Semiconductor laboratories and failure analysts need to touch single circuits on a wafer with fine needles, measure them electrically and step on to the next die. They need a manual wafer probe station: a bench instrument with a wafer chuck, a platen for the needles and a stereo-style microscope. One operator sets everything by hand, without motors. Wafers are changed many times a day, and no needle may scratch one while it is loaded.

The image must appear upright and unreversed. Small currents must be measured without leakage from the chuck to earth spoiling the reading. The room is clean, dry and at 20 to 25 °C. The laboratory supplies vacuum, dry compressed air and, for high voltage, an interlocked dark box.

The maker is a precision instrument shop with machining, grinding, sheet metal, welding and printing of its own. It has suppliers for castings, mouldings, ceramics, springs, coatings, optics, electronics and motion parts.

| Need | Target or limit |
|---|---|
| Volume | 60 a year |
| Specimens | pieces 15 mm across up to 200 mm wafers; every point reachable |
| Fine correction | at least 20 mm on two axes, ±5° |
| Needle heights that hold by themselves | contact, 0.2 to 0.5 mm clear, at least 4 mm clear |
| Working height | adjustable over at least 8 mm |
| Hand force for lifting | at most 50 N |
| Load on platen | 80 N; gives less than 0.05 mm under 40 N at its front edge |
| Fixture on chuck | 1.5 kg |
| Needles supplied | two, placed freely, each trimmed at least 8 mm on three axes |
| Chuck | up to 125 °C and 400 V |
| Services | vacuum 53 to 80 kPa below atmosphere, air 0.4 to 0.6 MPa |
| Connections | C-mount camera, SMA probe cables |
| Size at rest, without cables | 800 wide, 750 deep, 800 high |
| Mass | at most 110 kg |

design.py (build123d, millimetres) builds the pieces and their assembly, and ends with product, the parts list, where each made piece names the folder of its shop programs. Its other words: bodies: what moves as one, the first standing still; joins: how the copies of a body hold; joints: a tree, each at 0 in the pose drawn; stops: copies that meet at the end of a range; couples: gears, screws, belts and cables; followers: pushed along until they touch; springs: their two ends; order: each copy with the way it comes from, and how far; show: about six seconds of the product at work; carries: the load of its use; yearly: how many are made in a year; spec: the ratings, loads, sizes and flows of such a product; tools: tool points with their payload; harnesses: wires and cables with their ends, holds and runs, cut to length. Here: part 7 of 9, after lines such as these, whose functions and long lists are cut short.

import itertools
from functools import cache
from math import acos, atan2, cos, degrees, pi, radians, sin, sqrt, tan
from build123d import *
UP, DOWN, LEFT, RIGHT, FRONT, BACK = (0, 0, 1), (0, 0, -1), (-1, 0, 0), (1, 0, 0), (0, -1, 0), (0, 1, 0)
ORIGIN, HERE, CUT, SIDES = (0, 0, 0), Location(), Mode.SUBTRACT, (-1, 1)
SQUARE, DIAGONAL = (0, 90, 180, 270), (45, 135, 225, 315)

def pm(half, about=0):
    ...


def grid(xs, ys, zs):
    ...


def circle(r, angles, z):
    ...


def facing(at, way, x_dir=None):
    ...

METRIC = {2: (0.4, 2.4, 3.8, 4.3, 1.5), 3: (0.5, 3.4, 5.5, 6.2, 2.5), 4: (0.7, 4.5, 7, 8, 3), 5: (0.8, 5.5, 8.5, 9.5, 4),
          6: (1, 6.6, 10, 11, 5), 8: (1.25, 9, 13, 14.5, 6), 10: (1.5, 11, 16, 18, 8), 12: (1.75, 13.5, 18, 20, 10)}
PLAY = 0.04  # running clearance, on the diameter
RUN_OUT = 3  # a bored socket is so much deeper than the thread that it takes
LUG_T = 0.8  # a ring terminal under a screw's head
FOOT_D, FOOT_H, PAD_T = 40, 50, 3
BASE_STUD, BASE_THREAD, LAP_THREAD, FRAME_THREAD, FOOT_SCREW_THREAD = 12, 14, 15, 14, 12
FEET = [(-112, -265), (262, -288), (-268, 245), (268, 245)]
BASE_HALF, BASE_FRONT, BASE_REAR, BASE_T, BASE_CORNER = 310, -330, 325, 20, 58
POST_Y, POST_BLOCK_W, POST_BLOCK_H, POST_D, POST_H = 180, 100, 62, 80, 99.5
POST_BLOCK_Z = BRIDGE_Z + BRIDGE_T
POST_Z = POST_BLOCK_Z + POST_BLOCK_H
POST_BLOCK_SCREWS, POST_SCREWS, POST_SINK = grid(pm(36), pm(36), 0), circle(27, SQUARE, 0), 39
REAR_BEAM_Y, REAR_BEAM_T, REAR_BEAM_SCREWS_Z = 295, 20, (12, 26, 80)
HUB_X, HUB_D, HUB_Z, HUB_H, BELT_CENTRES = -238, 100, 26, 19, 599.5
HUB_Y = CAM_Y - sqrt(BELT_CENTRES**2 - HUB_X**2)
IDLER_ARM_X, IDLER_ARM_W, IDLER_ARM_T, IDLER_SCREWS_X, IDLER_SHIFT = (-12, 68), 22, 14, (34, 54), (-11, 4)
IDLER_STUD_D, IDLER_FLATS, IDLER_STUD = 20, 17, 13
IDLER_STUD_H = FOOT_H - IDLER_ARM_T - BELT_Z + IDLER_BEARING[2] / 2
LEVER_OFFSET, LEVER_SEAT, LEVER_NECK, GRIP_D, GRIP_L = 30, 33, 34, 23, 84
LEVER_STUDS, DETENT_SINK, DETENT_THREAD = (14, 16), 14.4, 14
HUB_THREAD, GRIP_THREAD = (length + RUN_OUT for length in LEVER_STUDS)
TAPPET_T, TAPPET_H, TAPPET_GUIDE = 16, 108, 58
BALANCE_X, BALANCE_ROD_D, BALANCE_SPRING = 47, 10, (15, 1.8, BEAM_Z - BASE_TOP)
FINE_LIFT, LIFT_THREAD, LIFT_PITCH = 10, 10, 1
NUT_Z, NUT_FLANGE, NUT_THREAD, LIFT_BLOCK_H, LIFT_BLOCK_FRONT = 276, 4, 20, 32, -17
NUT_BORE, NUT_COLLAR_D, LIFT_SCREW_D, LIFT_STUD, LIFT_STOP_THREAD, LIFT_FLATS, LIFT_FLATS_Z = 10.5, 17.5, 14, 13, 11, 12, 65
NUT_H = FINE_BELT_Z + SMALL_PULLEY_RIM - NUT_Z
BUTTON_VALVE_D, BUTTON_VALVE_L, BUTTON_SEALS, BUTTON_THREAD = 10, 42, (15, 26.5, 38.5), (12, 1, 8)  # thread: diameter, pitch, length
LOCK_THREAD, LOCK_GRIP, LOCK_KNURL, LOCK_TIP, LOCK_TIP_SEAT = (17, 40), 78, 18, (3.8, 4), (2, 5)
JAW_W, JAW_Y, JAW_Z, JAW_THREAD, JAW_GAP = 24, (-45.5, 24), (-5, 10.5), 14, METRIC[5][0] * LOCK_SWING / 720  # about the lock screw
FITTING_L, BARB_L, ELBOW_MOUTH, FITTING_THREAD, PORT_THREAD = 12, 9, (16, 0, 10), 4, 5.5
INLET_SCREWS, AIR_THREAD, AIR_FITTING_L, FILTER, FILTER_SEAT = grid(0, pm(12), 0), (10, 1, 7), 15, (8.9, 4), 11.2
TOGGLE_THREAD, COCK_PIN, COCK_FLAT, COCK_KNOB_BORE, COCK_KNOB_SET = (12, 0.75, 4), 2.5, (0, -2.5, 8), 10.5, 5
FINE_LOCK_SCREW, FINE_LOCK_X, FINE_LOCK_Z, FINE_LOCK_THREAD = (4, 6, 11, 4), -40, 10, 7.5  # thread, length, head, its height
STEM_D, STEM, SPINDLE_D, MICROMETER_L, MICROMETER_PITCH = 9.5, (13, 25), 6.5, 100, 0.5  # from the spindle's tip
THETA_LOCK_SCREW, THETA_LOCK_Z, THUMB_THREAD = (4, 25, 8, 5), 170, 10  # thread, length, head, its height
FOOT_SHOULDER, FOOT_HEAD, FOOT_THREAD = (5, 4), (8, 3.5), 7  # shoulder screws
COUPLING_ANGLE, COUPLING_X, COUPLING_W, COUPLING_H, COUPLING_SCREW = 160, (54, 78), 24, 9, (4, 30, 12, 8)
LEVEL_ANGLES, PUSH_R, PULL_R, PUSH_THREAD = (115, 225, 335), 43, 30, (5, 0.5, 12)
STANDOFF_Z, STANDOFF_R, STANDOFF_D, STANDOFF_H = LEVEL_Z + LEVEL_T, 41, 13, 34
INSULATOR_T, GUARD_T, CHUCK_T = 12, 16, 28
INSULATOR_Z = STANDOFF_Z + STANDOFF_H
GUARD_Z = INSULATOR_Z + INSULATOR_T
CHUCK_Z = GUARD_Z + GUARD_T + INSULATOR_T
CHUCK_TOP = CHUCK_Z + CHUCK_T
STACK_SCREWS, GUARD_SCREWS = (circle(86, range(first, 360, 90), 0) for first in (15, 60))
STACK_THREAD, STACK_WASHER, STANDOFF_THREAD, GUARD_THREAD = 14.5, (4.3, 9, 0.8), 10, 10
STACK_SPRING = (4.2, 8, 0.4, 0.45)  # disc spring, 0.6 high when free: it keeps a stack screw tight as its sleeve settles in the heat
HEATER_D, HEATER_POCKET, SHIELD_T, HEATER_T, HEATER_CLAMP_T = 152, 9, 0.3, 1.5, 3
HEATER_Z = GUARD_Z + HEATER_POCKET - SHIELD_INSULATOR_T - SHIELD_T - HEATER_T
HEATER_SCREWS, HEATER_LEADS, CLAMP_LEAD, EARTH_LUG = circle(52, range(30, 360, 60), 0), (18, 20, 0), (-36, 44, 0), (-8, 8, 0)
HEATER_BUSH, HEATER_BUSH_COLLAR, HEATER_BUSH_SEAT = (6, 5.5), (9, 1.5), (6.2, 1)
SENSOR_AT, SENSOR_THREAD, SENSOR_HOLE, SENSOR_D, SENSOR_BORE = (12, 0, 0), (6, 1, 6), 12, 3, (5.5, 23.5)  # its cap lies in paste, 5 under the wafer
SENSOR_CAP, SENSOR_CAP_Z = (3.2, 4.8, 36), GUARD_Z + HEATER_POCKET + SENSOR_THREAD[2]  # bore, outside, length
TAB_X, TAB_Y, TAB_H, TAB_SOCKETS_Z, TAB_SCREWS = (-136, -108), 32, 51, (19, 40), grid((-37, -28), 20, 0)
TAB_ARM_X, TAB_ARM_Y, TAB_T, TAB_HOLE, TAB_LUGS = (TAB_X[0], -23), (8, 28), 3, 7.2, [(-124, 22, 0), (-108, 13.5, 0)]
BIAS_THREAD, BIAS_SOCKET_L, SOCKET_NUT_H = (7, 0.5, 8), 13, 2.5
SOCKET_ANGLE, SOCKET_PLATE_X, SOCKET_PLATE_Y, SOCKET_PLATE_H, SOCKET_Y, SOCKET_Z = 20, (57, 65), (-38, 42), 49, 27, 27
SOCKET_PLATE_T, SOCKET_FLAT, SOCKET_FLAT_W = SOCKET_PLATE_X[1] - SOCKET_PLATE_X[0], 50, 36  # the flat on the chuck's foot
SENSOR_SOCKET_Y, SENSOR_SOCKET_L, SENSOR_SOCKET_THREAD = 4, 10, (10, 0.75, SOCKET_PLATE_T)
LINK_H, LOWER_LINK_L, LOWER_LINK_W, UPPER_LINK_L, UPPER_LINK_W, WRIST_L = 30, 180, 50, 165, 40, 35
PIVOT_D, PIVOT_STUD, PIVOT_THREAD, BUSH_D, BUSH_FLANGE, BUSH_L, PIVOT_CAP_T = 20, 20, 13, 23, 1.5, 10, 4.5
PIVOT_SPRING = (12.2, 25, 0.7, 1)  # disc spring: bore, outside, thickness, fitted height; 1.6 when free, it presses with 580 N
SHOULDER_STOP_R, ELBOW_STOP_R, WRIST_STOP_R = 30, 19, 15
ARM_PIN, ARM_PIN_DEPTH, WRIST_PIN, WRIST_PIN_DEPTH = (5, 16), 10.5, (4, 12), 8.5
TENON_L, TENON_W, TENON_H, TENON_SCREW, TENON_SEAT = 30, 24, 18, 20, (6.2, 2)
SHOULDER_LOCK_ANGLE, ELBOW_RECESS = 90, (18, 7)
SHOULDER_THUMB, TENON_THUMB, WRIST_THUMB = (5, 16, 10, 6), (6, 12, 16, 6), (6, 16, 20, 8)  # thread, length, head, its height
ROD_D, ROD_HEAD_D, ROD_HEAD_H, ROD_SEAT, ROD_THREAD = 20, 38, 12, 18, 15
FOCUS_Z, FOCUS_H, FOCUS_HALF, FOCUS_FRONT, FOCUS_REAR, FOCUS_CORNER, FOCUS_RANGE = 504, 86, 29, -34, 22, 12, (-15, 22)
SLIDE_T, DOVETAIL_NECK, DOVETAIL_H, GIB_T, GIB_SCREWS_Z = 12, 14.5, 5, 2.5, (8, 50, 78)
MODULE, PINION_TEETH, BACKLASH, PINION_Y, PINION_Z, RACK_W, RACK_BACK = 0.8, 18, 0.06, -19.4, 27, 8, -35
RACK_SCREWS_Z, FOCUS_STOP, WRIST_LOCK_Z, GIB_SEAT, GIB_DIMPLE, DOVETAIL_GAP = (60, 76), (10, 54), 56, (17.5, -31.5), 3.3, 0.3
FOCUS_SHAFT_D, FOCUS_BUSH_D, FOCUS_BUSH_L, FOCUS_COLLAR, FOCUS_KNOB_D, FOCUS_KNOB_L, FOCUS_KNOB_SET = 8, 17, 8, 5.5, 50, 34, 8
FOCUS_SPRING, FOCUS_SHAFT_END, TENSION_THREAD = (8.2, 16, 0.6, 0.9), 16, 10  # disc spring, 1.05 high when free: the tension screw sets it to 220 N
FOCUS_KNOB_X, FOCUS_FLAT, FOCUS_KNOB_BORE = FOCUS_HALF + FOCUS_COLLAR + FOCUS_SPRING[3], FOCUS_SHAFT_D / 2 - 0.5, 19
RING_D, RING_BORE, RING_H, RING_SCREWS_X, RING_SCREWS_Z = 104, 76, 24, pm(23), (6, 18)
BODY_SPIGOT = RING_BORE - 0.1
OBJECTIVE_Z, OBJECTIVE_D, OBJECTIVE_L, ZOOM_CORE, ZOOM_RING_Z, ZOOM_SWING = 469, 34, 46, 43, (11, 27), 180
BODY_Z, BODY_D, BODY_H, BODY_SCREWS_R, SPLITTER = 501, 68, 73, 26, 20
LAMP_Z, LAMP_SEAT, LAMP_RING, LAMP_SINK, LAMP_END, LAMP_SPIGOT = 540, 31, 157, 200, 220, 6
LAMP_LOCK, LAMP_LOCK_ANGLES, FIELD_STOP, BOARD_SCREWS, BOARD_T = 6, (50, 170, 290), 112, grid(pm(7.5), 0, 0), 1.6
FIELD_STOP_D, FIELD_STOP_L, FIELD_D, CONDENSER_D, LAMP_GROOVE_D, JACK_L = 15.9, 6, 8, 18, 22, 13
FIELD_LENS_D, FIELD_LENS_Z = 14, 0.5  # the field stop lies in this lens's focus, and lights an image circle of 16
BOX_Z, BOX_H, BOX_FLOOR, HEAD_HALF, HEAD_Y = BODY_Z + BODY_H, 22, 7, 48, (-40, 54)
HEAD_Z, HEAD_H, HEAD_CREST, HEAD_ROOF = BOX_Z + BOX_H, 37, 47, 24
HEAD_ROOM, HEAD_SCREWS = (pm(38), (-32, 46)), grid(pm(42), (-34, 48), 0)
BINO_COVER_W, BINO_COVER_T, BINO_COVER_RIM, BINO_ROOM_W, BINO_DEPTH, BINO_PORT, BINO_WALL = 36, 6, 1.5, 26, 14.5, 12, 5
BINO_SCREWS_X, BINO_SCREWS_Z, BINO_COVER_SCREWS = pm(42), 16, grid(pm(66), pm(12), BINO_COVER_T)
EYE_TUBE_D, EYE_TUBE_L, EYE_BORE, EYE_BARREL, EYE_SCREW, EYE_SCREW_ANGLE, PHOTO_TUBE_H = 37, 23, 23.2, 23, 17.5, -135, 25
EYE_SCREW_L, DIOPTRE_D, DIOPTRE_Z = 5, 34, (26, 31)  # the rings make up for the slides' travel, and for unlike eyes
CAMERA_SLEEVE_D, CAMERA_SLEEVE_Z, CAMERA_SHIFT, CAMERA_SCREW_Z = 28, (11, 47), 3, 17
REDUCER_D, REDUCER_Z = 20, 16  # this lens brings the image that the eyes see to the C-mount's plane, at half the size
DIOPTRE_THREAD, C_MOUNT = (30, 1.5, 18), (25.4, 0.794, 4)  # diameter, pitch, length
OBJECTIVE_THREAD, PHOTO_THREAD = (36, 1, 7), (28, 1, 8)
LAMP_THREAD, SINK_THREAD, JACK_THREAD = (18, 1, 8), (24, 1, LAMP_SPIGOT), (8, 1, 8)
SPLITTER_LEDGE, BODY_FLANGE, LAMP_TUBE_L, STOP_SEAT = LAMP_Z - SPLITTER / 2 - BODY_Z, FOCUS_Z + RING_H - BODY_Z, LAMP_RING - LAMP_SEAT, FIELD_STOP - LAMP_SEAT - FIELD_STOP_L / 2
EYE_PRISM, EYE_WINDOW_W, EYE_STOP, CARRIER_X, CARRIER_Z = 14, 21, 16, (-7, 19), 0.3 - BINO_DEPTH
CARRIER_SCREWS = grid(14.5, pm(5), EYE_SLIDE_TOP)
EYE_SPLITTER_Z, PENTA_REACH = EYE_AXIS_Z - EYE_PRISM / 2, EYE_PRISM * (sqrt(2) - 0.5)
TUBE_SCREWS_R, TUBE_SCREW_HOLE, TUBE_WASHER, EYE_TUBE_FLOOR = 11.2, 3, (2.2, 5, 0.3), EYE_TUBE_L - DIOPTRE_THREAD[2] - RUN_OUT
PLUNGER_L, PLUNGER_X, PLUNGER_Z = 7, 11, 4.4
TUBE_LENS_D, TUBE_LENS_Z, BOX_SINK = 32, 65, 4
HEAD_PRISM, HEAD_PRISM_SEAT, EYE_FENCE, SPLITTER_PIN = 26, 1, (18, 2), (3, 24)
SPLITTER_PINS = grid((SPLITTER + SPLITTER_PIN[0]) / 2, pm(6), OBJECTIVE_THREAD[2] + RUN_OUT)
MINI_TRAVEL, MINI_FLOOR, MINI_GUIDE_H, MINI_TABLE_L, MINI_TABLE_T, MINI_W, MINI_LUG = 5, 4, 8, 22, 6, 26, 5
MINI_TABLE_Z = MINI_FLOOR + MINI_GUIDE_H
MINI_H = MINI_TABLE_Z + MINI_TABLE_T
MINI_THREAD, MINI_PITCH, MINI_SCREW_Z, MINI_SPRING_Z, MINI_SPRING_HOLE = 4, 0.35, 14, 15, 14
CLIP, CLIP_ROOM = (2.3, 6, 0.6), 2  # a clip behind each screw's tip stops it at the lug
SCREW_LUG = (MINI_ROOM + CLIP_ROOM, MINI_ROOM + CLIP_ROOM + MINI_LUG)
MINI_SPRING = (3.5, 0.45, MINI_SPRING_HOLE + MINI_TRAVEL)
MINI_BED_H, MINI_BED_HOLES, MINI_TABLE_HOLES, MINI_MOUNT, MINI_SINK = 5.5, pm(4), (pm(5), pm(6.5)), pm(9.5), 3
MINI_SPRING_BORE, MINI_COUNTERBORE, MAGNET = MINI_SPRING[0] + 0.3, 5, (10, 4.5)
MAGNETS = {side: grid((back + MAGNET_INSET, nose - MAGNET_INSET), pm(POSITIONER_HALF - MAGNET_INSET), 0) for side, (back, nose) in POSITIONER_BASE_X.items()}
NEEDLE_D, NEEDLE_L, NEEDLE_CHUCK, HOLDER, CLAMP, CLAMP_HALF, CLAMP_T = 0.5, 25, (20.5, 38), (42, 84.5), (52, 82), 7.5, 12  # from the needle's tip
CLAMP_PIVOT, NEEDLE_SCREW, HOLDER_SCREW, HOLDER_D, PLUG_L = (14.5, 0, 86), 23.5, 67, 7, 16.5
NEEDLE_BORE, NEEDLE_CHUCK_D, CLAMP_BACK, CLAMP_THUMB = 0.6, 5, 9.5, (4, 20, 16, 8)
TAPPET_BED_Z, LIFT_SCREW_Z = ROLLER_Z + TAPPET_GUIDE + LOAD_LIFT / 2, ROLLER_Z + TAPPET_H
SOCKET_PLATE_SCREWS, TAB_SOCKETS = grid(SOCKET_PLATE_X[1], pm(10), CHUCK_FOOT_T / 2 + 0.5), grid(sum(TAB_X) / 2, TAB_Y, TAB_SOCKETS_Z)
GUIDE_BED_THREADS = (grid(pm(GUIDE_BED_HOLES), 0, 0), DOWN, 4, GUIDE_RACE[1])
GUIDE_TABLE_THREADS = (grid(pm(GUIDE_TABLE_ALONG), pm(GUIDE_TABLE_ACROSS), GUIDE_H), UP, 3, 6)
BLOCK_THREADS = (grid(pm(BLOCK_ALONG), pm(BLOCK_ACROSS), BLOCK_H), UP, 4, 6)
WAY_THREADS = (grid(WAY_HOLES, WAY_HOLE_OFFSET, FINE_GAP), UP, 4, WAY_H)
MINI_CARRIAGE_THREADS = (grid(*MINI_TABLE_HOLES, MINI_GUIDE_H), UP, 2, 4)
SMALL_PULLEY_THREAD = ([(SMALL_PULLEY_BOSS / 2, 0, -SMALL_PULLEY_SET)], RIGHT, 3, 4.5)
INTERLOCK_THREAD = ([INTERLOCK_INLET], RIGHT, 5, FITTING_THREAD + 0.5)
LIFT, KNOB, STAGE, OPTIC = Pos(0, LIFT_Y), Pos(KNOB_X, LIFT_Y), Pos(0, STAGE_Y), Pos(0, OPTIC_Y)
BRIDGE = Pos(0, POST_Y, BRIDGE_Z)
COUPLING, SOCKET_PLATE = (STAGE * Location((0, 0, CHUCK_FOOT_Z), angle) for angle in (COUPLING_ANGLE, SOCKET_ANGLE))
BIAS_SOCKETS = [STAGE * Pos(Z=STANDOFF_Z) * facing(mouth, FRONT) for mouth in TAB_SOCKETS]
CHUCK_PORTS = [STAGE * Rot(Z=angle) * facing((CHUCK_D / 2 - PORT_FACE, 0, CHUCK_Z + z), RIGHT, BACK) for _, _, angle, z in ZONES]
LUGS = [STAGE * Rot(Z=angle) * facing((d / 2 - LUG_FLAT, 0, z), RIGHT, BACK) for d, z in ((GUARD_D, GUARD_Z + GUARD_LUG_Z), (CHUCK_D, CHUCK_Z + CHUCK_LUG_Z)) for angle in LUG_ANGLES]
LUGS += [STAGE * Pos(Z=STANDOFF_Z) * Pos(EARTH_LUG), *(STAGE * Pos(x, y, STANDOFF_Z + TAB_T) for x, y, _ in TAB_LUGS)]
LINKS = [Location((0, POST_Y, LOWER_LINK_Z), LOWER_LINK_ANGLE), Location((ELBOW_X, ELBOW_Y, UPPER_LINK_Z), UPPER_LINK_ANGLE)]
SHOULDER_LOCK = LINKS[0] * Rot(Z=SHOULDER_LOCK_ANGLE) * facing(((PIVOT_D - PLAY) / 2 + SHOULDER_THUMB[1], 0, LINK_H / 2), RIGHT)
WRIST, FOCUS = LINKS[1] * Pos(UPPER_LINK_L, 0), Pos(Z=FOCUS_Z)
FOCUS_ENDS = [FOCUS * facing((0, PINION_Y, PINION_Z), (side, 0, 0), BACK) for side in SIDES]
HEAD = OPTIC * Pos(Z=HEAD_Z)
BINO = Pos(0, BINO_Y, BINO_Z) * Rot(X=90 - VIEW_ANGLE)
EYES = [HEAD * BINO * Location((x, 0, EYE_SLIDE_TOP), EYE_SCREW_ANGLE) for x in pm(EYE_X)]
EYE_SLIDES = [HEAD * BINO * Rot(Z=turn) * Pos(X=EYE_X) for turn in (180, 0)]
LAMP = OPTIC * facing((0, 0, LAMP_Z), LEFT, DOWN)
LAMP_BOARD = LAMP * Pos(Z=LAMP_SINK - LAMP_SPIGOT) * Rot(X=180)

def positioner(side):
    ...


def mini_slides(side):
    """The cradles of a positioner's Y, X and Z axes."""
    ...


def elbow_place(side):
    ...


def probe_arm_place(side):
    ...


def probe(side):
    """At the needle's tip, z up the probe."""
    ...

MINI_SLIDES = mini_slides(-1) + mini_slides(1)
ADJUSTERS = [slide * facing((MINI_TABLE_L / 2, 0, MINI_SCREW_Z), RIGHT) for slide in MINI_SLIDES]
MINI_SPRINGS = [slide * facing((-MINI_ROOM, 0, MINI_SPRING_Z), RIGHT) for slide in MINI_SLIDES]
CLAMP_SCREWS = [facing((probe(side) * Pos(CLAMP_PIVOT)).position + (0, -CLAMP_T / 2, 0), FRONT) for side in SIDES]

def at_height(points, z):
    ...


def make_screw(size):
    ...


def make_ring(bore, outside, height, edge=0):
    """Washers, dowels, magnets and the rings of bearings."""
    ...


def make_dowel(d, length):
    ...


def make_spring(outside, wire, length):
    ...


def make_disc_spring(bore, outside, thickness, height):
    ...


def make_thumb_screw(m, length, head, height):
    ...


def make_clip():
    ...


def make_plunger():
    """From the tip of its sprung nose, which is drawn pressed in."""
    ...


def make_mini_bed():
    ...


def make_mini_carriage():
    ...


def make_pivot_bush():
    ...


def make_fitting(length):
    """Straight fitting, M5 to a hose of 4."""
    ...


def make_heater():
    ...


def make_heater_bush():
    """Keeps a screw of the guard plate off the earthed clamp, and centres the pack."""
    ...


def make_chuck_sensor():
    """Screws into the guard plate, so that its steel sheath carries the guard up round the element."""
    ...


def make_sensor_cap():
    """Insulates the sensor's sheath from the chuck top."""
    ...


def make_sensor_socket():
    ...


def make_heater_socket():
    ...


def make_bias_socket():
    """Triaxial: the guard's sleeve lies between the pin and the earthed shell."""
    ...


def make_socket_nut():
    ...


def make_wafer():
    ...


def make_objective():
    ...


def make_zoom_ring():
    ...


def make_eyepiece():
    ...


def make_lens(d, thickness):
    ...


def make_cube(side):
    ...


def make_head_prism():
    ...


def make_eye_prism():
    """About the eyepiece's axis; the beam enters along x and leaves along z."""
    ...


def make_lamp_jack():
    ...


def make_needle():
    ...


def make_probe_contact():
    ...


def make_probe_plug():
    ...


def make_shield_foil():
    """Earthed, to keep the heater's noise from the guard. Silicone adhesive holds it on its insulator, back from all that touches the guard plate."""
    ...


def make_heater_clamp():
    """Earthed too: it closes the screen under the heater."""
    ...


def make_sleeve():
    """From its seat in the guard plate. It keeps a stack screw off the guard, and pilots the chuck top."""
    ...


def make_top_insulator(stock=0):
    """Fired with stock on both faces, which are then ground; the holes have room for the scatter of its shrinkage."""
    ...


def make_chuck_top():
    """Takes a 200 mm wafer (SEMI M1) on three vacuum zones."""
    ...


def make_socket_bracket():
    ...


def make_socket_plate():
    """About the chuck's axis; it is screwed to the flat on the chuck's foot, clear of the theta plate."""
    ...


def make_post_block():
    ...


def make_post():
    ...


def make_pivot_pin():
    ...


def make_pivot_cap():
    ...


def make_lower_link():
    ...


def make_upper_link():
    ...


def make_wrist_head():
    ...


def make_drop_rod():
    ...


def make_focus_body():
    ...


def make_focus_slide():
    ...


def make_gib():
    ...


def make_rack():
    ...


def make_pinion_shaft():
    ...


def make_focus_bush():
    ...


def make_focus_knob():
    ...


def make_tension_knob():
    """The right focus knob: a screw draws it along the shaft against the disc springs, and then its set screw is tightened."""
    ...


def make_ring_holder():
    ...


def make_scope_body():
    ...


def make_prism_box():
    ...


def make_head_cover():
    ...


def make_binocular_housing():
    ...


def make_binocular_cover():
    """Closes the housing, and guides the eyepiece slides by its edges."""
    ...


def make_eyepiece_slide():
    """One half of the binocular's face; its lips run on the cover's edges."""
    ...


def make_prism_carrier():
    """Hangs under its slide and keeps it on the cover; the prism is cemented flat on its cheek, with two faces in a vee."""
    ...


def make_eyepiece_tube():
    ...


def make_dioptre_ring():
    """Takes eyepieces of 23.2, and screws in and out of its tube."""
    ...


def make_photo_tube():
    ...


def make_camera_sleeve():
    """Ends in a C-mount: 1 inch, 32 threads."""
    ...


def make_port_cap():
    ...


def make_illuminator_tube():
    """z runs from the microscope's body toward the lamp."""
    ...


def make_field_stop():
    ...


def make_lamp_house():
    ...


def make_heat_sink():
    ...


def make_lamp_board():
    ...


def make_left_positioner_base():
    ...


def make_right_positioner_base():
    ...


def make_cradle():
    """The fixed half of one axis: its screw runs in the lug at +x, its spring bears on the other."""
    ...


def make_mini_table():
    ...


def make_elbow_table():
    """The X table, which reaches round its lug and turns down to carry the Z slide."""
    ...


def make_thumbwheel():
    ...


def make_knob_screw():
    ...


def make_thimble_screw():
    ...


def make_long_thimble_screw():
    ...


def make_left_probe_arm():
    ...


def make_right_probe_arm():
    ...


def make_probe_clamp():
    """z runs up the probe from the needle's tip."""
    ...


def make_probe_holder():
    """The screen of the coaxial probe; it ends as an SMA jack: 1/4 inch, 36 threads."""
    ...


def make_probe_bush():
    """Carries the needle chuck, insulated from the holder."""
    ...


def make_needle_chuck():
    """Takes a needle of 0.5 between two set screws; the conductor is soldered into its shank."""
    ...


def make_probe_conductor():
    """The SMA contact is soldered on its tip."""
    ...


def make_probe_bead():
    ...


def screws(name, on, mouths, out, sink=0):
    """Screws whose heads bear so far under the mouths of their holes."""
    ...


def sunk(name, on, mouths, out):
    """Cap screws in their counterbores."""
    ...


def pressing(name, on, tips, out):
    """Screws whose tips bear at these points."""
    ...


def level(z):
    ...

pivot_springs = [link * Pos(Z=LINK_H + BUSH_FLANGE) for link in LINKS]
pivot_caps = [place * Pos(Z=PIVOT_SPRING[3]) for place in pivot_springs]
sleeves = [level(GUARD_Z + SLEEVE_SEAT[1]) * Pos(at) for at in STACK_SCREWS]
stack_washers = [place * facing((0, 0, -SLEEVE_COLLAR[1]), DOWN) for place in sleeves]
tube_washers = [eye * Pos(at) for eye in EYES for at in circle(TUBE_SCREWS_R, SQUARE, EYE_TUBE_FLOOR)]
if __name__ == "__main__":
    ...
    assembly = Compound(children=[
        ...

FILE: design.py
        level(HEATER_Z + HEATER_T) * make_shield_foil(),  # Shield foil-1
        level(HEATER_Z) * make_heater(),  # Heater-1
        level(HEATER_Z - HEATER_CLAMP_T) * make_heater_clamp(),  # Heater clamp-1
        *[level(HEATER_Z - HEATER_CLAMP_T) * Pos(at) * make_heater_bush() for at in HEATER_SCREWS],  # Heater bush
        *screws("Heater screw", level(HEATER_Z - HEATER_CLAMP_T - HEATER_BUSH_COLLAR[1]), HEATER_SCREWS, DOWN),  # Heater screw
        level(GUARD_Z + HEATER_POCKET) * Pos(SENSOR_AT) * make_chuck_sensor(),  # Chuck sensor-1
        level(SENSOR_CAP_Z) * Pos(SENSOR_AT) * make_sensor_cap(),  # Sensor cap-1
        *[place * make_sleeve() for place in sleeves],  # Sleeve
        level(GUARD_Z + GUARD_T) * make_top_insulator(),  # Top insulator-1
        level(CHUCK_Z) * make_chuck_top(),  # Chuck top-1
        *[place * make_ring(*STACK_WASHER) for place in stack_washers],  # Stack washer
        *[place * Pos(Z=STACK_WASHER[2]) * make_disc_spring(*STACK_SPRING) for place in stack_washers],  # Stack disc spring
        *[s for place in stack_washers for s in screws("Stack screw", place, [(0, 0, STACK_WASHER[2] + STACK_SPRING[3])], UP)],  # Stack screw
        *sunk("Guard screw", level(INSULATOR_Z), GUARD_SCREWS, DOWN),  # Guard screw
        *[port * make_fitting(BARB_L) for port in CHUCK_PORTS],  # Chuck fitting

        *[s for lug in LUGS for s in screws("Lug screw", lug, [(0, 0, LUG_T)], UP)],  # Lug screw
        level(STANDOFF_Z) * make_socket_bracket(),  # Socket bracket-1
        *screws("Tab screw", level(STANDOFF_Z + TAB_T), TAB_SCREWS, UP),  # Tab screw
        *[place * make_bias_socket() for place in BIAS_SOCKETS],  # Bias socket
        *[place * Pos(Z=-TAB_T) * Rot(X=180) * make_socket_nut() for place in BIAS_SOCKETS],  # Socket nut
        SOCKET_PLATE * make_socket_plate(),  # Socket plate-1
        *sunk("Socket plate screw", SOCKET_PLATE, SOCKET_PLATE_SCREWS, RIGHT),  # Socket plate screw
        SOCKET_PLATE * facing((SOCKET_PLATE_X[1], SOCKET_Y, SOCKET_Z), RIGHT) * make_heater_socket(),  # Heater socket-1
        SOCKET_PLATE * facing((SOCKET_PLATE_X[1], SENSOR_SOCKET_Y, SOCKET_Z), RIGHT) * make_sensor_socket(),  # Sensor socket-1
        level(CHUCK_TOP) * make_wafer(),  # Wafer-1

        Pos(0, POST_Y, POST_BLOCK_Z) * make_post_block(),  # Post block-1
        *sunk("Post block screw", BRIDGE, POST_BLOCK_SCREWS, DOWN),  # Post block screw
        Pos(0, POST_Y, POST_Z) * make_post(),  # Post-1
        *screws("Post screw", Pos(0, POST_Y, POST_BLOCK_Z), POST_SCREWS, DOWN, POST_SINK),  # Post screw
        *[link * Pos(Z=-BUSH_FLANGE) * make_pivot_pin() for link in LINKS],  # Pivot pin
        *[link * end * make_pivot_bush() for link in LINKS for end in (HERE, Pos(Z=LINK_H) * Rot(X=180))],  # Pivot bush
        *[place * make_disc_spring(*PIVOT_SPRING) for place in pivot_springs],  # Pivot disc spring
        *[cap * make_pivot_cap() for cap in pivot_caps],  # Pivot cap
        *[s for cap in pivot_caps for s in screws("Pivot screw", cap, [(0, 0, PIVOT_CAP_T)], UP)],  # Pivot screw
        *[link * Pos(r, 0, -BUSH_FLANGE - ARM_PIN_DEPTH) * make_dowel(*ARM_PIN) for link, r in zip(LINKS, (SHOULDER_STOP_R, ELBOW_STOP_R))],  # Arm stop pin
        LINKS[0] * make_lower_link(),  # Lower link-1
        SHOULDER_LOCK * make_thumb_screw(*SHOULDER_THUMB),  # Shoulder lock-1
        LINKS[1] * make_upper_link(),  # Upper link-1
        WRIST * make_wrist_head(),  # Wrist head-1
        WRIST * facing((-WRIST_L - TENON_SCREW, TENON_SEAT[1] - TENON_W / 2 - TENON_THUMB[1], LINK_H / 2), FRONT) * make_thumb_screw(*TENON_THUMB),  # Tenon screw-1
        FOCUS * make_drop_rod(),  # Drop rod-1
        *sunk("Drop rod screw", WRIST, [(0, 0, LINK_H)], UP),  # Drop rod screw
        FOCUS * Pos(0, WRIST_STOP_R, -WRIST_PIN_DEPTH) * make_dowel(*WRIST_PIN),  # Wrist stop pin-1
        FOCUS * make_focus_body(),  # Focus body-1
        FOCUS * facing((0, (ROD_D - PLAY) / 2 + WRIST_THUMB[1], WRIST_LOCK_Z), BACK) * make_thumb_screw(*WRIST_THUMB),  # Wrist lock-1
        FOCUS * make_focus_slide(),  # Focus slide-1
        FOCUS * make_gib(),  # Gib-1
        *pressing("Gib screw", FOCUS, grid(*GIB_SEAT, GIB_SCREWS_Z), RIGHT),  # Gib screw
        FOCUS * make_rack(),  # Rack-1
        *sunk("Rack screw", FOCUS, grid(0, FOCUS_FRONT - SLIDE_T, RACK_SCREWS_Z), FRONT),  # Rack screw
        *sunk("Focus stop screw", FOCUS, [(FOCUS_STOP[0], FOCUS_FRONT - SLIDE_T, FOCUS_STOP[1])], FRONT),  # Focus stop screw
        FOCUS * facing((0, PINION_Y, PINION_Z), RIGHT, FRONT) * make_pinion_shaft(),  # Pinion shaft-1
        *[end * Pos(Z=FOCUS_HALF) * make_focus_bush() for end in FOCUS_ENDS],  # Focus bush
        *[end * Pos(Z=FOCUS_HALF + FOCUS_COLLAR) * make_disc_spring(*FOCUS_SPRING) for end in FOCUS_ENDS],  # Focus disc spring
        FOCUS_ENDS[0] * Pos(Z=FOCUS_KNOB_X) * make_focus_knob(),  # Focus knob-1
        FOCUS_ENDS[1] * Pos(Z=FOCUS_KNOB_X) * make_tension_knob(),  # Tension knob-1
        *screws("Tension screw", FOCUS_ENDS[1], [(0, 0, FOCUS_KNOB_X + FOCUS_KNOB_L - 1)], UP),  # Tension screw
        *[s for end in FOCUS_ENDS for s in pressing("Focus knob set screw", end, [(FOCUS_FLAT, 0, FOCUS_KNOB_X + FOCUS_KNOB_SET)], RIGHT)],  # Focus knob set screw
        OPTIC * FOCUS * make_ring_holder(),  # Ring holder-1
        *sunk("Ring screw", FOCUS, grid(RING_SCREWS_X, FOCUS_FRONT, RING_SCREWS_Z), BACK),  # Ring screw
        *pressing("Ring set screw", OPTIC * FOCUS, [(BODY_SPIGOT / 2, 0, RING_H / 2)], RIGHT),  # Ring set screw

        OPTIC * Pos(Z=BODY_Z) * make_scope_body(),  # Scope body-1
        *[OPTIC * Pos(Z=BODY_Z) * Pos(at) * make_dowel(*SPLITTER_PIN) for at in SPLITTER_PINS],  # Splitter pin
        OPTIC * Pos(Z=OBJECTIVE_Z) * make_objective(),  # Objective-1
        OPTIC * Pos(Z=OBJECTIVE_Z) * make_zoom_ring(),  # Zoom ring-1
        OPTIC * Pos(Z=LAMP_Z - SPLITTER / 2) * make_cube(SPLITTER),  # Lamp splitter-1
        OPTIC * Pos(Z=BODY_Z + TUBE_LENS_Z) * make_lens(TUBE_LENS_D, 5),  # Tube lens-1
        OPTIC * Pos(Z=BOX_Z) * make_prism_box(),  # Prism box-1
        *screws("Prism box screw", OPTIC, circle(BODY_SCREWS_R, DIAGONAL, BOX_Z + BOX_FLOOR), UP, BOX_SINK),  # Prism box screw
        OPTIC * Pos(Z=BOX_Z + BOX_FLOOR - HEAD_PRISM_SEAT) * make_head_prism(),  # Head prism-1
        HEAD * make_head_cover(),  # Head cover-1
        *sunk("Head screw", OPTIC * Pos(Z=BOX_Z), HEAD_SCREWS, DOWN),  # Head screw
        HEAD * make_binocular_housing(),  # Binocular housing-1
        *screws("Binocular screw", HEAD, grid(BINO_SCREWS_X, HEAD_Y[0] - BINO_WALL, BINO_SCREWS_Z), FRONT),  # Binocular screw
        HEAD * BINO * Pos(Z=EYE_SPLITTER_Z) * make_cube(EYE_PRISM),  # Eye splitter-1
        *[slide * make_eye_prism() for slide in EYE_SLIDES],  # Eye prism
        *[slide * make_prism_carrier() for slide in EYE_SLIDES],  # Prism carrier
        *[slide * make_eyepiece_slide() for slide in EYE_SLIDES],  # Eyepiece slide
        *[s for slide in EYE_SLIDES for s in screws("Carrier screw", slide, CARRIER_SCREWS, UP)],  # Carrier screw
        *[slide * facing((PLUNGER_X, (BINO_COVER_W - PLAY) / 2, PLUNGER_Z), BACK) * make_plunger() for slide in EYE_SLIDES],  # Spring plunger
        HEAD * BINO * make_binocular_cover(),  # Binocular cover-1
        *sunk("Binocular cover screw", HEAD * BINO, BINO_COVER_SCREWS, UP),  # Binocular cover screw
        *[eye * make_eyepiece_tube() for eye in EYES],  # Eyepiece tube
        *[place * make_ring(*TUBE_WASHER) for place in tube_washers],  # Tube washer
        *[s for place in tube_washers for s in screws("Tube screw", place, [(0, 0, TUBE_WASHER[2])], UP)],  # Tube screw
        *[eye * make_dioptre_ring() for eye in EYES],  # Dioptre ring
        *[eye * Pos(Z=DIOPTRE_Z[1]) * make_eyepiece() for eye in EYES],  # Eyepiece
        *[s for eye in EYES for s in pressing("Eyepiece set screw", eye, [((PLAY - EYE_BORE) / 2, 0, sum(DIOPTRE_Z) / 2)], LEFT)],  # Eyepiece set screw
        *[eye * facing((DIOPTRE_THREAD[0] / 2 + EYE_SCREW_L, 0, EYE_SCREW), RIGHT) * make_screw(f"ISO4762 M3x{EYE_SCREW_L}") for eye in EYES],  # Eyepiece screw
        HEAD * Pos(Z=HEAD_H) * make_photo_tube(),
        HEAD * Pos(Z=HEAD_H) * make_camera_sleeve(),  # Camera sleeve-1
        HEAD * Pos(Z=HEAD_H + REDUCER_Z) * make_lens(REDUCER_D, 3.5),  # Reducing lens-1
        *pressing("Camera set screw", HEAD, [(0, (CAMERA_SLEEVE_D - PLAY) / 2, HEAD_H + CAMERA_SCREW_Z)], BACK),  # Camera set screw
        HEAD * Pos(Z=HEAD_H + CAMERA_SLEEVE_Z[1]) * make_port_cap(),  # Port cap-1
        LAMP * Pos(Z=LAMP_SEAT) * make_illuminator_tube(),  # Illuminator tube-1
        LAMP * facing((0, 0, LAMP_SEAT + FIELD_LENS_Z), DOWN) * make_lens(FIELD_LENS_D, 2.5),  # Field lens-1
        LAMP * Pos(Z=LAMP_SEAT + STOP_SEAT) * make_field_stop(),  # Field stop-1
        *pressing("Field stop screw", LAMP, [(0, FIELD_STOP_D / 2, FIELD_STOP)], BACK),  # Field stop screw
        LAMP * Pos(Z=LAMP_RING) * make_lens(CONDENSER_D, 4),  # Condenser lens-1
        LAMP * Pos(Z=LAMP_RING) * make_lamp_house(),  # Lamp house-1
        *[s for angle in LAMP_LOCK_ANGLES for s in pressing("Lamp lock screw", LAMP * Rot(Z=angle), [(LAMP_GROOVE_D / 2, 0, LAMP_RING + LAMP_LOCK)], RIGHT)],  # Lamp lock screw
        LAMP * Pos(Z=LAMP_SINK) * make_heat_sink(),  # Heat sink-1
        LAMP_BOARD * make_lamp_board(),  # Lamp board-1
        *screws("Board screw", LAMP_BOARD * Pos(Z=BOARD_T), BOARD_SCREWS, UP),  # Board screw
        LAMP * Pos(Z=LAMP_END) * make_lamp_jack(),  # Lamp jack-1

        positioner(-1) * make_left_positioner_base(),  # Left positioner base-1
        positioner(1) * make_right_positioner_base(),  # Right positioner base-1
        *[positioner(side) * Pos(at) * make_ring(0, *MAGNET, 0.15) for side in SIDES for at in MAGNETS[side]],  # Magnet
        *[slide * make_cradle() for slide in mini_slides(-1)],  # Left cradle
        *[slide * make_cradle() for slide in mini_slides(1)],  # Right cradle
        *[s for slide in MINI_SLIDES for s in screws("Cradle screw", slide, grid(MINI_MOUNT, 0, MINI_FLOOR), UP)],  # Cradle screw
        *[slide * Pos(Z=MINI_FLOOR) * make_mini_bed() for slide in MINI_SLIDES],  # Mini bed
        *[slide * Pos(Z=MINI_FLOOR) * make_mini_carriage() for slide in MINI_SLIDES],  # Mini carriage
        *[s for slide in MINI_SLIDES for s in sunk("Mini bed screw", slide, grid(MINI_BED_HOLES, 0, MINI_FLOOR + MINI_BED_H), UP)],  # Mini bed screw
        *[s for slide in MINI_SLIDES for s in screws("Mini table screw", slide, grid(*MINI_TABLE_HOLES, MINI_H), UP, MINI_SINK)],  # Mini table screw
        mini_slides(-1)[0] * Pos(Z=MINI_TABLE_Z) * make_mini_table(),  # Left mini table-1
        mini_slides(1)[0] * Pos(Z=MINI_TABLE_Z) * make_mini_table(),  # Right mini table-1
        elbow_place(-1) * make_elbow_table(),  # Left elbow table-1
        elbow_place(1) * make_elbow_table(),  # Right elbow table-1
        *[place * make_spring(*MINI_SPRING) for place in MINI_SPRINGS],  # Mini spring
        ADJUSTERS[0] * make_knob_screw(),  # Knob screw-1
        *[place * make_thumbwheel() for place in ADJUSTERS[1:3]],  # Thumbwheel
        ADJUSTERS[3] * make_long_thimble_screw(),  # Long thimble screw-1
        *[place * make_thimble_screw() for place in ADJUSTERS[4:]],  # Thimble screw
        *[slide * facing((MINI_TABLE_L / 2 + CLIP_ROOM, 0, MINI_SCREW_Z), LEFT, FRONT) * make_clip() for slide in MINI_SLIDES],  # Screw clip
        probe_arm_place(-1) * make_left_probe_arm(),  # Left probe arm-1
        probe_arm_place(1) * make_right_probe_arm(),  # Right probe arm-1
        *[probe(side) * make_probe_clamp() for side in SIDES],  # Probe clamp
        CLAMP_SCREWS[0] * make_thumb_screw(*CLAMP_THUMB),  # Clamp knob-1
        *screws("Clamp screw", CLAMP_SCREWS[1], [ORIGIN], UP),  # Clamp screw
        *[probe(side) * make_probe_holder() for side in SIDES],  # Probe holder
        *[probe(side) * make_probe_bush() for side in SIDES],  # Probe bush
        *[probe(side) * make_needle_chuck() for side in SIDES],  # Needle chuck
        *[probe(side) * make_probe_conductor() for side in SIDES],  # Probe conductor
        *[probe(side) * make_probe_contact() for side in SIDES],  # Probe contact
        *[probe(side) * make_probe_bead() for side in SIDES],  # Probe bead
        *[s for side in SIDES for s in pressing("Holder set screw", probe(side), [((PLAY - HOLDER_D) / 2, 0, HOLDER_SCREW)], LEFT)],  # Holder set screw
        *[probe(side) * make_needle() for side in SIDES],  # Needle
        *[s for side in SIDES for turn in (0, 180) for s in pressing("Needle screw", probe(side) * Rot(Z=turn), [(-NEEDLE_D / 2, 0, NEEDLE_SCREW)], LEFT)],  # Needle screw
        *[probe(side) * Pos(Z=HOLDER[1]) * make_probe_plug() for side in SIDES],  # Probe plug
    ])


# ---------------------------------------------------------------- product

ALUMINIUM, PLATE, STAINLESS, STEEL, BRASS = "aluminium 6061-T6", "aluminium tooling plate", "stainless steel 303", "steel C45", "brass C360"
BLACK, GREY, DARK, IVORY, PALE = "#141416 anodised", "#33373c anodised", "#33373c paint", "#d3d3ca paint", "#a9aaa3 paint"
MADE = {
    (PLATE, BLACK): ["Base", "Bridge", "Platen plate", "Air plate"],
    (ALUMINIUM, BLACK): [
        "Foot", "Front upright", "Left rear upright", "Right rear upright", "Lever grip", "Detent post", "Column front", "Column side", "Lift block", "Knob housing",
        "Left beam", "Right beam", "Rear beam", "Deck", "Cheek", "Stage handle", "Brake block", "Manifold", "Fine saddle", "Theta base", "Theta rotor", "Theta bracket",
        "Theta plate", "Socket plate", "Illuminator tube", "Field stop", "Lamp house", "Heat sink", "Binocular cover", "Eyepiece tube", "Focus knob", "Left mini table",
        "Left elbow table", "Left probe arm", "Right probe arm", "Idler arm", "Coupling block", "Eyepiece slide", "Prism carrier", "Inlet block", "Beam leg", "Guide pad",
        "Tension knob", "Dioptre ring"],
    (ALUMINIUM, GREY): ["Lift knob", "Fine table", "Post block", "Post", "Lower link", "Upper link", "Wrist head", "Scope body"],
    (ALUMINIUM, IVORY): ["Focus body", "Focus slide", "Ring holder", "Prism box", "Head cover", "Binocular housing"],
    (ALUMINIUM, "#1e9bf0 anodised"): ["Cock knob"],
    (ALUMINIUM, "aluminium"): ["Lever pulley", "Cam pulley", "Micrometer bracket", "Theta cap", "Photo tube", "Camera sleeve", "Port cap", "Right mini table", "Right elbow table"],
    (ALUMINIUM, "nickel"): ["Chuck foot", "Levelling plate", "Guard plate", "Chuck top"],
    ("aluminium 5052-H32", BLACK): ["Column cover", "Housing cover", "Housing shim", "Valve panel"],
    (STAINLESS, "stainless steel"): ["Lever rod", "Knob shaft", "Spring rod", "Rail stop", "Standoff", "Pivot pin", "Pivot cap", "Drop rod", "Pinion shaft",
                                     "Cam spacer", "Nut spacer", "Knob spacer", "Pulley spacer", "Hub sleeve", "Cam sleeve", "Nut sleeve", "Knob sleeve", "Deck post"],
    ("stainless steel 17-4PH", "stainless steel"): ["Brake lever", "Lock screw", "Knob screw", "Thimble screw", "Long thimble screw"],
    ("stainless steel 17-4PH", "blackened steel"): ["Thumbwheel"],
    ("stainless steel 304", "stainless steel"): ["Shield foil", "Heater clamp", "Socket bracket", "Guide shim", "Carriage leaf", "Jaw leaf", "Lock angle", "Lock plate"],
    ("stainless steel 430", "stainless steel"): ["Platen sheet"],
    (STEEL, "blackened steel"): ["Hub stud", "Idler stud", "Tappet", "Cross bar", "Left positioner base", "Right positioner base"],
    ("alloy steel 42CrMo4", "blackened steel"): ["Lever hub", "Lift cam", "Lift screw", "Theta arm"],
    ("bronze CuSn12", "bronze"): ["Lift nut"],
    (BRASS, "brass"): ["Cock plug", "Brake plug", "Lock tip", "Gib", "Rack"],
    (BRASS, "nickel"): ["Focus bush", "Right cradle", "Probe holder", "Needle chuck"],
    (BRASS, "gold"): ["Probe conductor"],
    (BRASS, "#141416 nickel"): ["Left cradle", "Lock jaw"],
    ("ceramic Al2O3", "#e9e0c4 plastic"): ["Top insulator"],
    ("ceramic machinable", "white plastic"): ["Base insulator"],
    ("PEEK", "#b3b0a4 plastic"): ["Sleeve", "Lead bush", "Probe clamp", "Probe bush", "Drag pad"],
    ("PTFE", "white plastic"): ["Probe bead"],
    ("polyimide", "#b8741a plastic"): ["Shield insulator"],
    ("spring steel", "steel"): ["Detent spring", "Drag spring", "Balance spring", "Fine spring", "Theta spring", "Mini spring", "Deck spring"],
    ("FR4", "green plastic"): ["Lamp board"],
}
SHARED = {f"{hand} {name}": name for hand in ("Left", "Right") for name in ("cradle", "mini table", "elbow table")}
STANDARD = {"Foot pad": "FOOT 36x3", "Lift bearing inner": "BEARING 6902", "Lift bearing outer": "BEARING 6902", "Thin bearing inner": "BEARING 6802",
            "Thin bearing outer": "BEARING 6802", "Lever stop pin": "ISO2338 8x24", "Roller pin": "ISO2338 5x16", "Cock stop pin": "ISO2338 2.5x8",
            "Detent ball": "BALL 8", "Cock seal": "ORING 7.5x1.5", "Brake seal": "ORING 7.5x1.5", "Button seal": "ORING 7.5x1.5", "Toggle seal": "ORING 7.5x1.5",
            "Brake block seal": "ORING 3x1.5", "Jaw pin": "ISO2338 4x20", "Splitter pin": "ISO2338 3x24", "Lamp jack": "JACK 5.5x2.1", "Screw clip": "DIN6799 2.3",
            "Idler bearing inner": "BEARING 6202", "Idler bearing outer": "BEARING 6202", "Idler arm washer": "ISO7089 M5", "Dowel": "ISO2338 4x12", "Datum pin": "ISO2338 4x8",
            "Interlock seal": "ORING 3x1.5", "Stack washer": "ISO7089 M4", "Tube washer": "ISO7089 M2"}
UNITS = [  # as sold, material, finish, grams of each part
    ("large washer ISO 7093, 6.4 x 18 x 1.6", "steel", "zinc steel", {"Shaft end washer": 3}),
    ("large washer ISO 7093, 5.3 x 15 x 1.2", "steel", "zinc steel", {"Lift stop washer": 1.5, "Cage washer": 1.5}),
    ("large washer ISO 7093, 3.2 x 9 x 0.8", "steel", "zinc steel", {"Retainer washer": 0.35}),
    ("serrated lock washer DIN 6798 A, 4.3", "stainless steel", "stainless steel", {"Serrated washer": 0.15}),
    ("disc spring DIN 2093 C 25, 25 x 12.2 x 0.7, free height 1.6", "spring steel", "blackened steel", {"Pivot disc spring": 2}),
    ("disc spring DIN 2093 B 16, 16 x 8.2 x 0.6, free height 1.05", "spring steel", "blackened steel", {"Focus disc spring": 0.7}),
    ("disc spring DIN 2093 A 8, 8 x 4.2 x 0.4, free height 0.6, stainless 1.4568", "stainless steel", "stainless steel", {"Stack disc spring": 0.11}),
    ("stack of six disc springs 10 x 4.2 x 0.5, free height 4.5", "spring steel", "steel", {"Pull spring": 1.5}),
    ("fine adjusting screw M5 x 0.5 x 12, hexagon head, ball tip", "stainless steel", "stainless steel", {"Push screw": 3.3}),
    ("hardened roller DIN 5402, 6 x 6", "steel", "steel", {"Push seat": 1.3}),
    ("neodymium pot magnet 10 x 4.5, 25 N", "steel", "chrome", {"Magnet": 2.6}),
    ("cushioned cable clip 12, M4", "stainless steel", "black rubber", {"Cord clip": 6}),
    ("socket screw M3 x 5, nylon tip", "stainless steel", "stainless steel", {"Eyepiece screw": 0.7}),
    ("hardened dowel pin ISO 8734, 4 x 8", "steel", "steel", {"Anvil": 0.8}),
    ("hardened dowel pin ISO 8734, 4 x 12", "steel", "steel", {"Wrist stop pin": 1.2}),
    ("hardened dowel pin ISO 8734, 5 x 16", "steel", "steel", {"Arm stop pin": 2.4}),
    ("hardened dowel pin ISO 8734, 6 x 14", "steel", "steel", {"X stop pin": 3.1}),
    ("cellular polyurethane bumper ring 6 x 20 x 8", "rubber PU", "black rubber", {"X buffer": 1.3}),
    ("cellular polyurethane bumper strip 30 x 6 x 2.5", "rubber PU", "black rubber", {"Y buffer": 0.3}),
    ("socket shoulder screw 5 x 4, M4", "stainless steel", "stainless steel", {"Chuck foot screw": 2.6}),
    ("spring plunger screw M3 x 7, acetal nose, 4 N", "stainless steel", "stainless steel", {"Spring plunger": 0.3}),
    ("earth binding post 4 mm, M4 stud", "brass", "nickel", {"Earth post": 10}),
    ("timing belt HTD 1420-5M-9", "rubber", "black rubber", {"Lever belt": 50}),
    ("timing belt 790-2GT-6", "rubber", "black rubber", {"Knob belt": 7}),
    ("timing pulley 2GT, 40 teeth, bore 15", "aluminium", "aluminium", {"Small pulley": 15}),
    ("crowned track roller bearing 5 x 16 x 6", "steel", "steel", {"Cam roller inner": 1.5, "Cam roller": 6}),
    ("linear ball slide 30 x 75, 12 high", "stainless steel", "blackened steel", {"Guide bed": 72, "Guide table": 120}),
    ("linear guide, wide profile rail and ball block, size 17", "steel", "steel", {"Y rail": 790, "Y block": 150, "X rail": 950, "X block": 150}),
    ("miniature linear ball slide 17 x 20, 8 high", "stainless steel", "stainless steel", {"Mini bed": 6, "Mini carriage": 12}),
    ("crossed roller linear guide 3 x 100, with cage", "steel", "steel", {"Fixed way": 50, "Moving way": 46}),
    ("crossed roller bearing 40 x 65 x 10", "steel", "steel", {"Theta bearing inner": 70, "Theta bearing outer": 90}),
    ("micrometer head 25 mm, stem 9.5, spherical tip", "steel", "chrome", {"Micrometer sleeve": 45, "Micrometer thimble": 65}),
    ("jewel orifice 0.2 in a brass insert 3 x 3", "brass", "brass", {"Restrictor": 0.2}),
    ("push-in elbow fitting M5, hose 4", "brass", "black plastic", {"Elbow fitting": 7}),
    ("push-in straight fitting M5, hose 4", "brass", "black plastic", {"Straight fitting": 4}),
    ("push-in straight fitting M10 x 1, hose 6", "brass", "black plastic", {"Air fitting": 11}),
    ("porous sintered bronze filter disc 8.9 x 4, 10 micron", "bronze", "bronze", {"Air filter": 1.4}),
    ("hose nipple fitting M5, hose 4", "stainless steel", "stainless steel", {"Chuck fitting": 3}),
    ("push-button cartridge air valve M12, spring return, 8 bar", "brass", "nickel", {"Button valve": 28, "Button": 10}),
    ("cam-operated poppet air valve 2/2, normally shut, spring return, stroke 1, M5, 8 bar", "aluminium", BLACK, {"Interlock valve": 36, "Interlock stem": 1.2}),
    ("toggle cartridge vacuum valve 3/2, detented", "brass", "nickel", {"Toggle valve": 22, "Toggle lever": 3}),
    ("mica foil heater 48 V 480 W with thermal fuse 240 C", "mica", PALE, {"Heater": 65}),
    ("steatite shoulder bush M3, 6 x 5.5", "ceramic", "white plastic", {"Heater bush": 0.5}),
    ("screw-in temperature sensor Pt100 class A, four-wire, M6, stainless sheath 3, 1 kV", "stainless steel", "stainless steel", {"Chuck sensor": 12}),
    ("alumina tube 4.8 x 3.2 x 36, closed at one end", "ceramic", "white plastic", {"Sensor cap": 1.4}),
    ("panel socket M8, screened, 4 poles", "brass", "nickel", {"Sensor socket": 8}),
    ("panel socket M12 power, L-coded, 5 poles, 63 V 12 A", "brass", "nickel", {"Heater socket": 20}),
    ("miniature triaxial panel socket, push-pull, M7 x 0.5, PTFE, 500 V, with nut", "brass", "#141416 nickel", {"Bias socket": 2.5, "Socket nut": 0.7}),
    ("silicon wafer 200 mm, notched", "silicon", "#3c4048 paint", {"Wafer": 53}),
    ("flanged plain bearing bush 20 x 23 x 11.5", "bronze", "bronze", {"Pivot bush": 13}),
    ("knurled thumb screw M5 x 16", "stainless steel", "stainless steel", {"Shoulder lock": 6}),
    ("knurled thumb screw M6 x 12", "stainless steel", "white plastic", {"Tenon screw": 8}),
    ("knurled thumb screw M6 x 16", "stainless steel", "white plastic", {"Wrist lock": 12}),
    ("knurled thumb screw M4 x 20", "steel", "black plastic", {"Clamp knob": 6}),
    ("knurled thumb screw M4 x 6", "stainless steel", "stainless steel", {"Fine lock": 3.5}),
    ("knurled thumb screw M4 x 25, brass tip", "stainless steel", "stainless steel", {"Theta lock": 4.5}),
    ("knurled thumb screw M4 x 30, brass tip", "stainless steel", "stainless steel", {"Coupling screw": 10}),
    ("zoom objective lens 0.7x to 4.5x with f 160, working distance 90, M36 x 1, with friction ring", "aluminium", DARK, {"Objective": 260, "Zoom ring": 20}),
    ("wide-field eyepiece lens 20x, 23.2", "aluminium", GREY, {"Eyepiece": 55}),
    ("beam splitter cube 20", "glass", "clear", {"Lamp splitter": 20}),
    ("crossed beam splitter cube 14", "glass", "clear", {"Eye splitter": 7}),
    ("penta prism 14, silvered and lacquered", "glass", "clear", {"Eye prism": 10.5}),
    ("trinocular prism 30 degrees", "glass", "clear", {"Head prism": 74}),
    ("achromatic tube lens 32, f 160, for the zoom objective", "glass", "clear", {"Tube lens": 13}),
    ("condenser lens 18, f 30", "glass", "clear", {"Condenser lens": 3}),
    ("achromatic field lens 14, f 80", "glass", "clear", {"Field lens": 1.4}),
    ("achromatic reducing lens 20, f 90", "glass", "clear", {"Reducing lens": 3.5}),
    ("tungsten probe needle 0.5 x 25", "tungsten", "steel", {"Needle": 0.08}),
    ("SMA connector socket contact, slotted, gold plated", "phosphor bronze", "gold", {"Probe contact": 0.06}),
    ("SMA cable plug with boot", "brass", DARK, {"Probe plug": 7}),
]


def male(d, pitch, start, end):
    """A thread between two points, or between two heights on the z axis."""
    start, end = (list(p) if isinstance(p, tuple) else [0, 0, p] for p in (start, end))
    return {"male": True, "d": d, "pitch": pitch, "from": start, "to": end}


def female(d, pitch, start, end):
    return {**male(d, pitch, start, end), "male": False}


def on_stud(thread, shoulder, way):
    return male(*thread[:2], shoulder, shoulder + way * thread[2])


def in_socket(thread, mouth, way):
    return female(*thread[:2], mouth, mouth + way * (thread[2] + 1))


def tapped(mouths, out, m, depth):
    return [female(m, METRIC[m][0], tuple(mouth), tuple(Vector(mouth) - Vector(out) * depth)) for mouth in mouths]


CRADLE_THREAD = [female(MINI_THREAD, MINI_PITCH, *grid(SCREW_LUG[::-1], 0, MINI_SCREW_Z))]
THREADS = {
    "Base": tapped(at_height([*FEET, (HUB_X, HUB_Y)], 0), DOWN, 8, BASE_THREAD) + tapped(grid(pm(BALANCE_X), REAR_BEAM_Y, BASE_T), UP, 6, BASE_THREAD),
    "Foot": [male(8, 1.25, FOOT_H - PAD_T, FOOT_H - PAD_T + BASE_STUD)],
    "Hub stud": [male(8, 1.25, FOOT_H - HUB_Z, FOOT_H - HUB_Z + BASE_STUD)],
    "Spring rod": [male(6, 1, 0, -BASE_STUD)],
    "Earth post": [male(4, 0.7, 0, -8)],
    "Idler arm": [female(8, 1.25, 0, IDLER_ARM_T)],
    "Idler stud": [male(8, 1.25, IDLER_STUD_H, IDLER_STUD_H + IDLER_STUD)],
    "Lever hub": tapped([(-LEVER_SEAT, LEVER_OFFSET, HUB_H / 2)], LEFT, 10, HUB_THREAD),

    "Lever rod": [male(10, 1.5, 0, -LEVER_STUDS[0]), male(10, 1.5, LEVER_NECK, LEVER_NECK + LEVER_STUDS[1])],
    "Lever grip": [female(10, 1.5, 0, GRIP_THREAD)],
    "Tappet": tapped([(0, 0, TAPPET_H)], UP, 8, LIFT_STUD + RUN_OUT),
    "Lift screw": [male(8, 1.25, 0, -LIFT_STUD), male(LIFT_THREAD, LIFT_PITCH, NUT_Z - LIFT_SCREW_Z, NUT_Z - LIFT_SCREW_Z + NUT_H + FINE_LIFT)],
    "Lift nut": [female(LIFT_THREAD, LIFT_PITCH, 0, NUT_THREAD)],
    "Guide bed": tapped(*GUIDE_BED_THREADS),
    "Guide table": tapped(*GUIDE_TABLE_THREADS),
    "Small pulley": tapped(*SMALL_PULLEY_THREAD),
    **dict.fromkeys(("Y block", "X block"), tapped(*BLOCK_THREADS)),
    "Moving way": tapped(*WAY_THREADS),
    "Mini carriage": tapped(*MINI_CARRIAGE_THREADS),
    **dict.fromkeys(("Elbow fitting", "Straight fitting", "Chuck fitting"), [male(5, 0.8, 0, -FITTING_THREAD)]),
    "Air fitting": [on_stud(AIR_THREAD, 0, -1)],
    "Button valve": [male(*BUTTON_THREAD[:2], 0, BUTTON_THREAD[2])],
    "Interlock valve": tapped(*INTERLOCK_THREAD),
    "Toggle valve": [male(*TOGGLE_THREAD[:2], ORIGIN, (0, TOGGLE_THREAD[2], 0))],
    "Lock jaw": tapped([(0, JAW_Y[0], 0)], FRONT, 5, JAW_THREAD),
    "Lock screw": [male(5, 0.8, *LOCK_THREAD[::-1])],
    "Micrometer sleeve": [female(SPINDLE_D, MICROMETER_PITCH, 72, 55)],
    "Micrometer thimble": [male(SPINDLE_D, MICROMETER_PITCH, 86, 40)],
    "Chuck sensor": [on_stud(SENSOR_THREAD, 0, 1)],
    "Push screw": [male(*PUSH_THREAD, 1)],
    "Chuck foot screw": [male(4, 0.7, 0, -FOOT_THREAD)],
    "Heater socket": [male(16, 1.5, 0, -SOCKET_PLATE_T)],
    "Sensor socket": [on_stud(SENSOR_SOCKET_THREAD, 0, -1)],
    "Bias socket": [on_stud(BIAS_THREAD, 0, -1)],
    "Socket nut": [female(*BIAS_THREAD[:2], 0, SOCKET_NUT_H)],
    "Post": tapped([(0, 0, POST_H)], UP, 12, PIVOT_STUD + RUN_OUT),
    "Lower link": tapped([(LOWER_LINK_L, 0, LINK_H)], UP, 12, LINK_H - ELBOW_RECESS[1]),
    "Pivot pin": [male(12, 1.75, 0, -PIVOT_STUD)],
    **{name: [male(m, METRIC[m][0], 0, -length)] for name, (m, length, _, _) in {
        "Theta lock": THETA_LOCK_SCREW, "Coupling screw": COUPLING_SCREW, "Shoulder lock": SHOULDER_THUMB, "Tenon screw": TENON_THUMB, "Wrist lock": WRIST_THUMB,
        "Clamp knob": CLAMP_THUMB, "Fine lock": FINE_LOCK_SCREW}.items()},
    "Objective": [on_stud(OBJECTIVE_THREAD, BODY_Z - OBJECTIVE_Z, 1)],
    "Scope body": [in_socket(OBJECTIVE_THREAD, 0, 1), female(*LAMP_THREAD[:2], *grid((-LAMP_SEAT, LAMP_THREAD[2] + RUN_OUT - LAMP_SEAT), 0, LAMP_Z - BODY_Z))],
    "Illuminator tube": [on_stud(LAMP_THREAD, 0, -1)],
    "Lamp house": [in_socket(SINK_THREAD, LAMP_SINK - LAMP_RING, -1)],
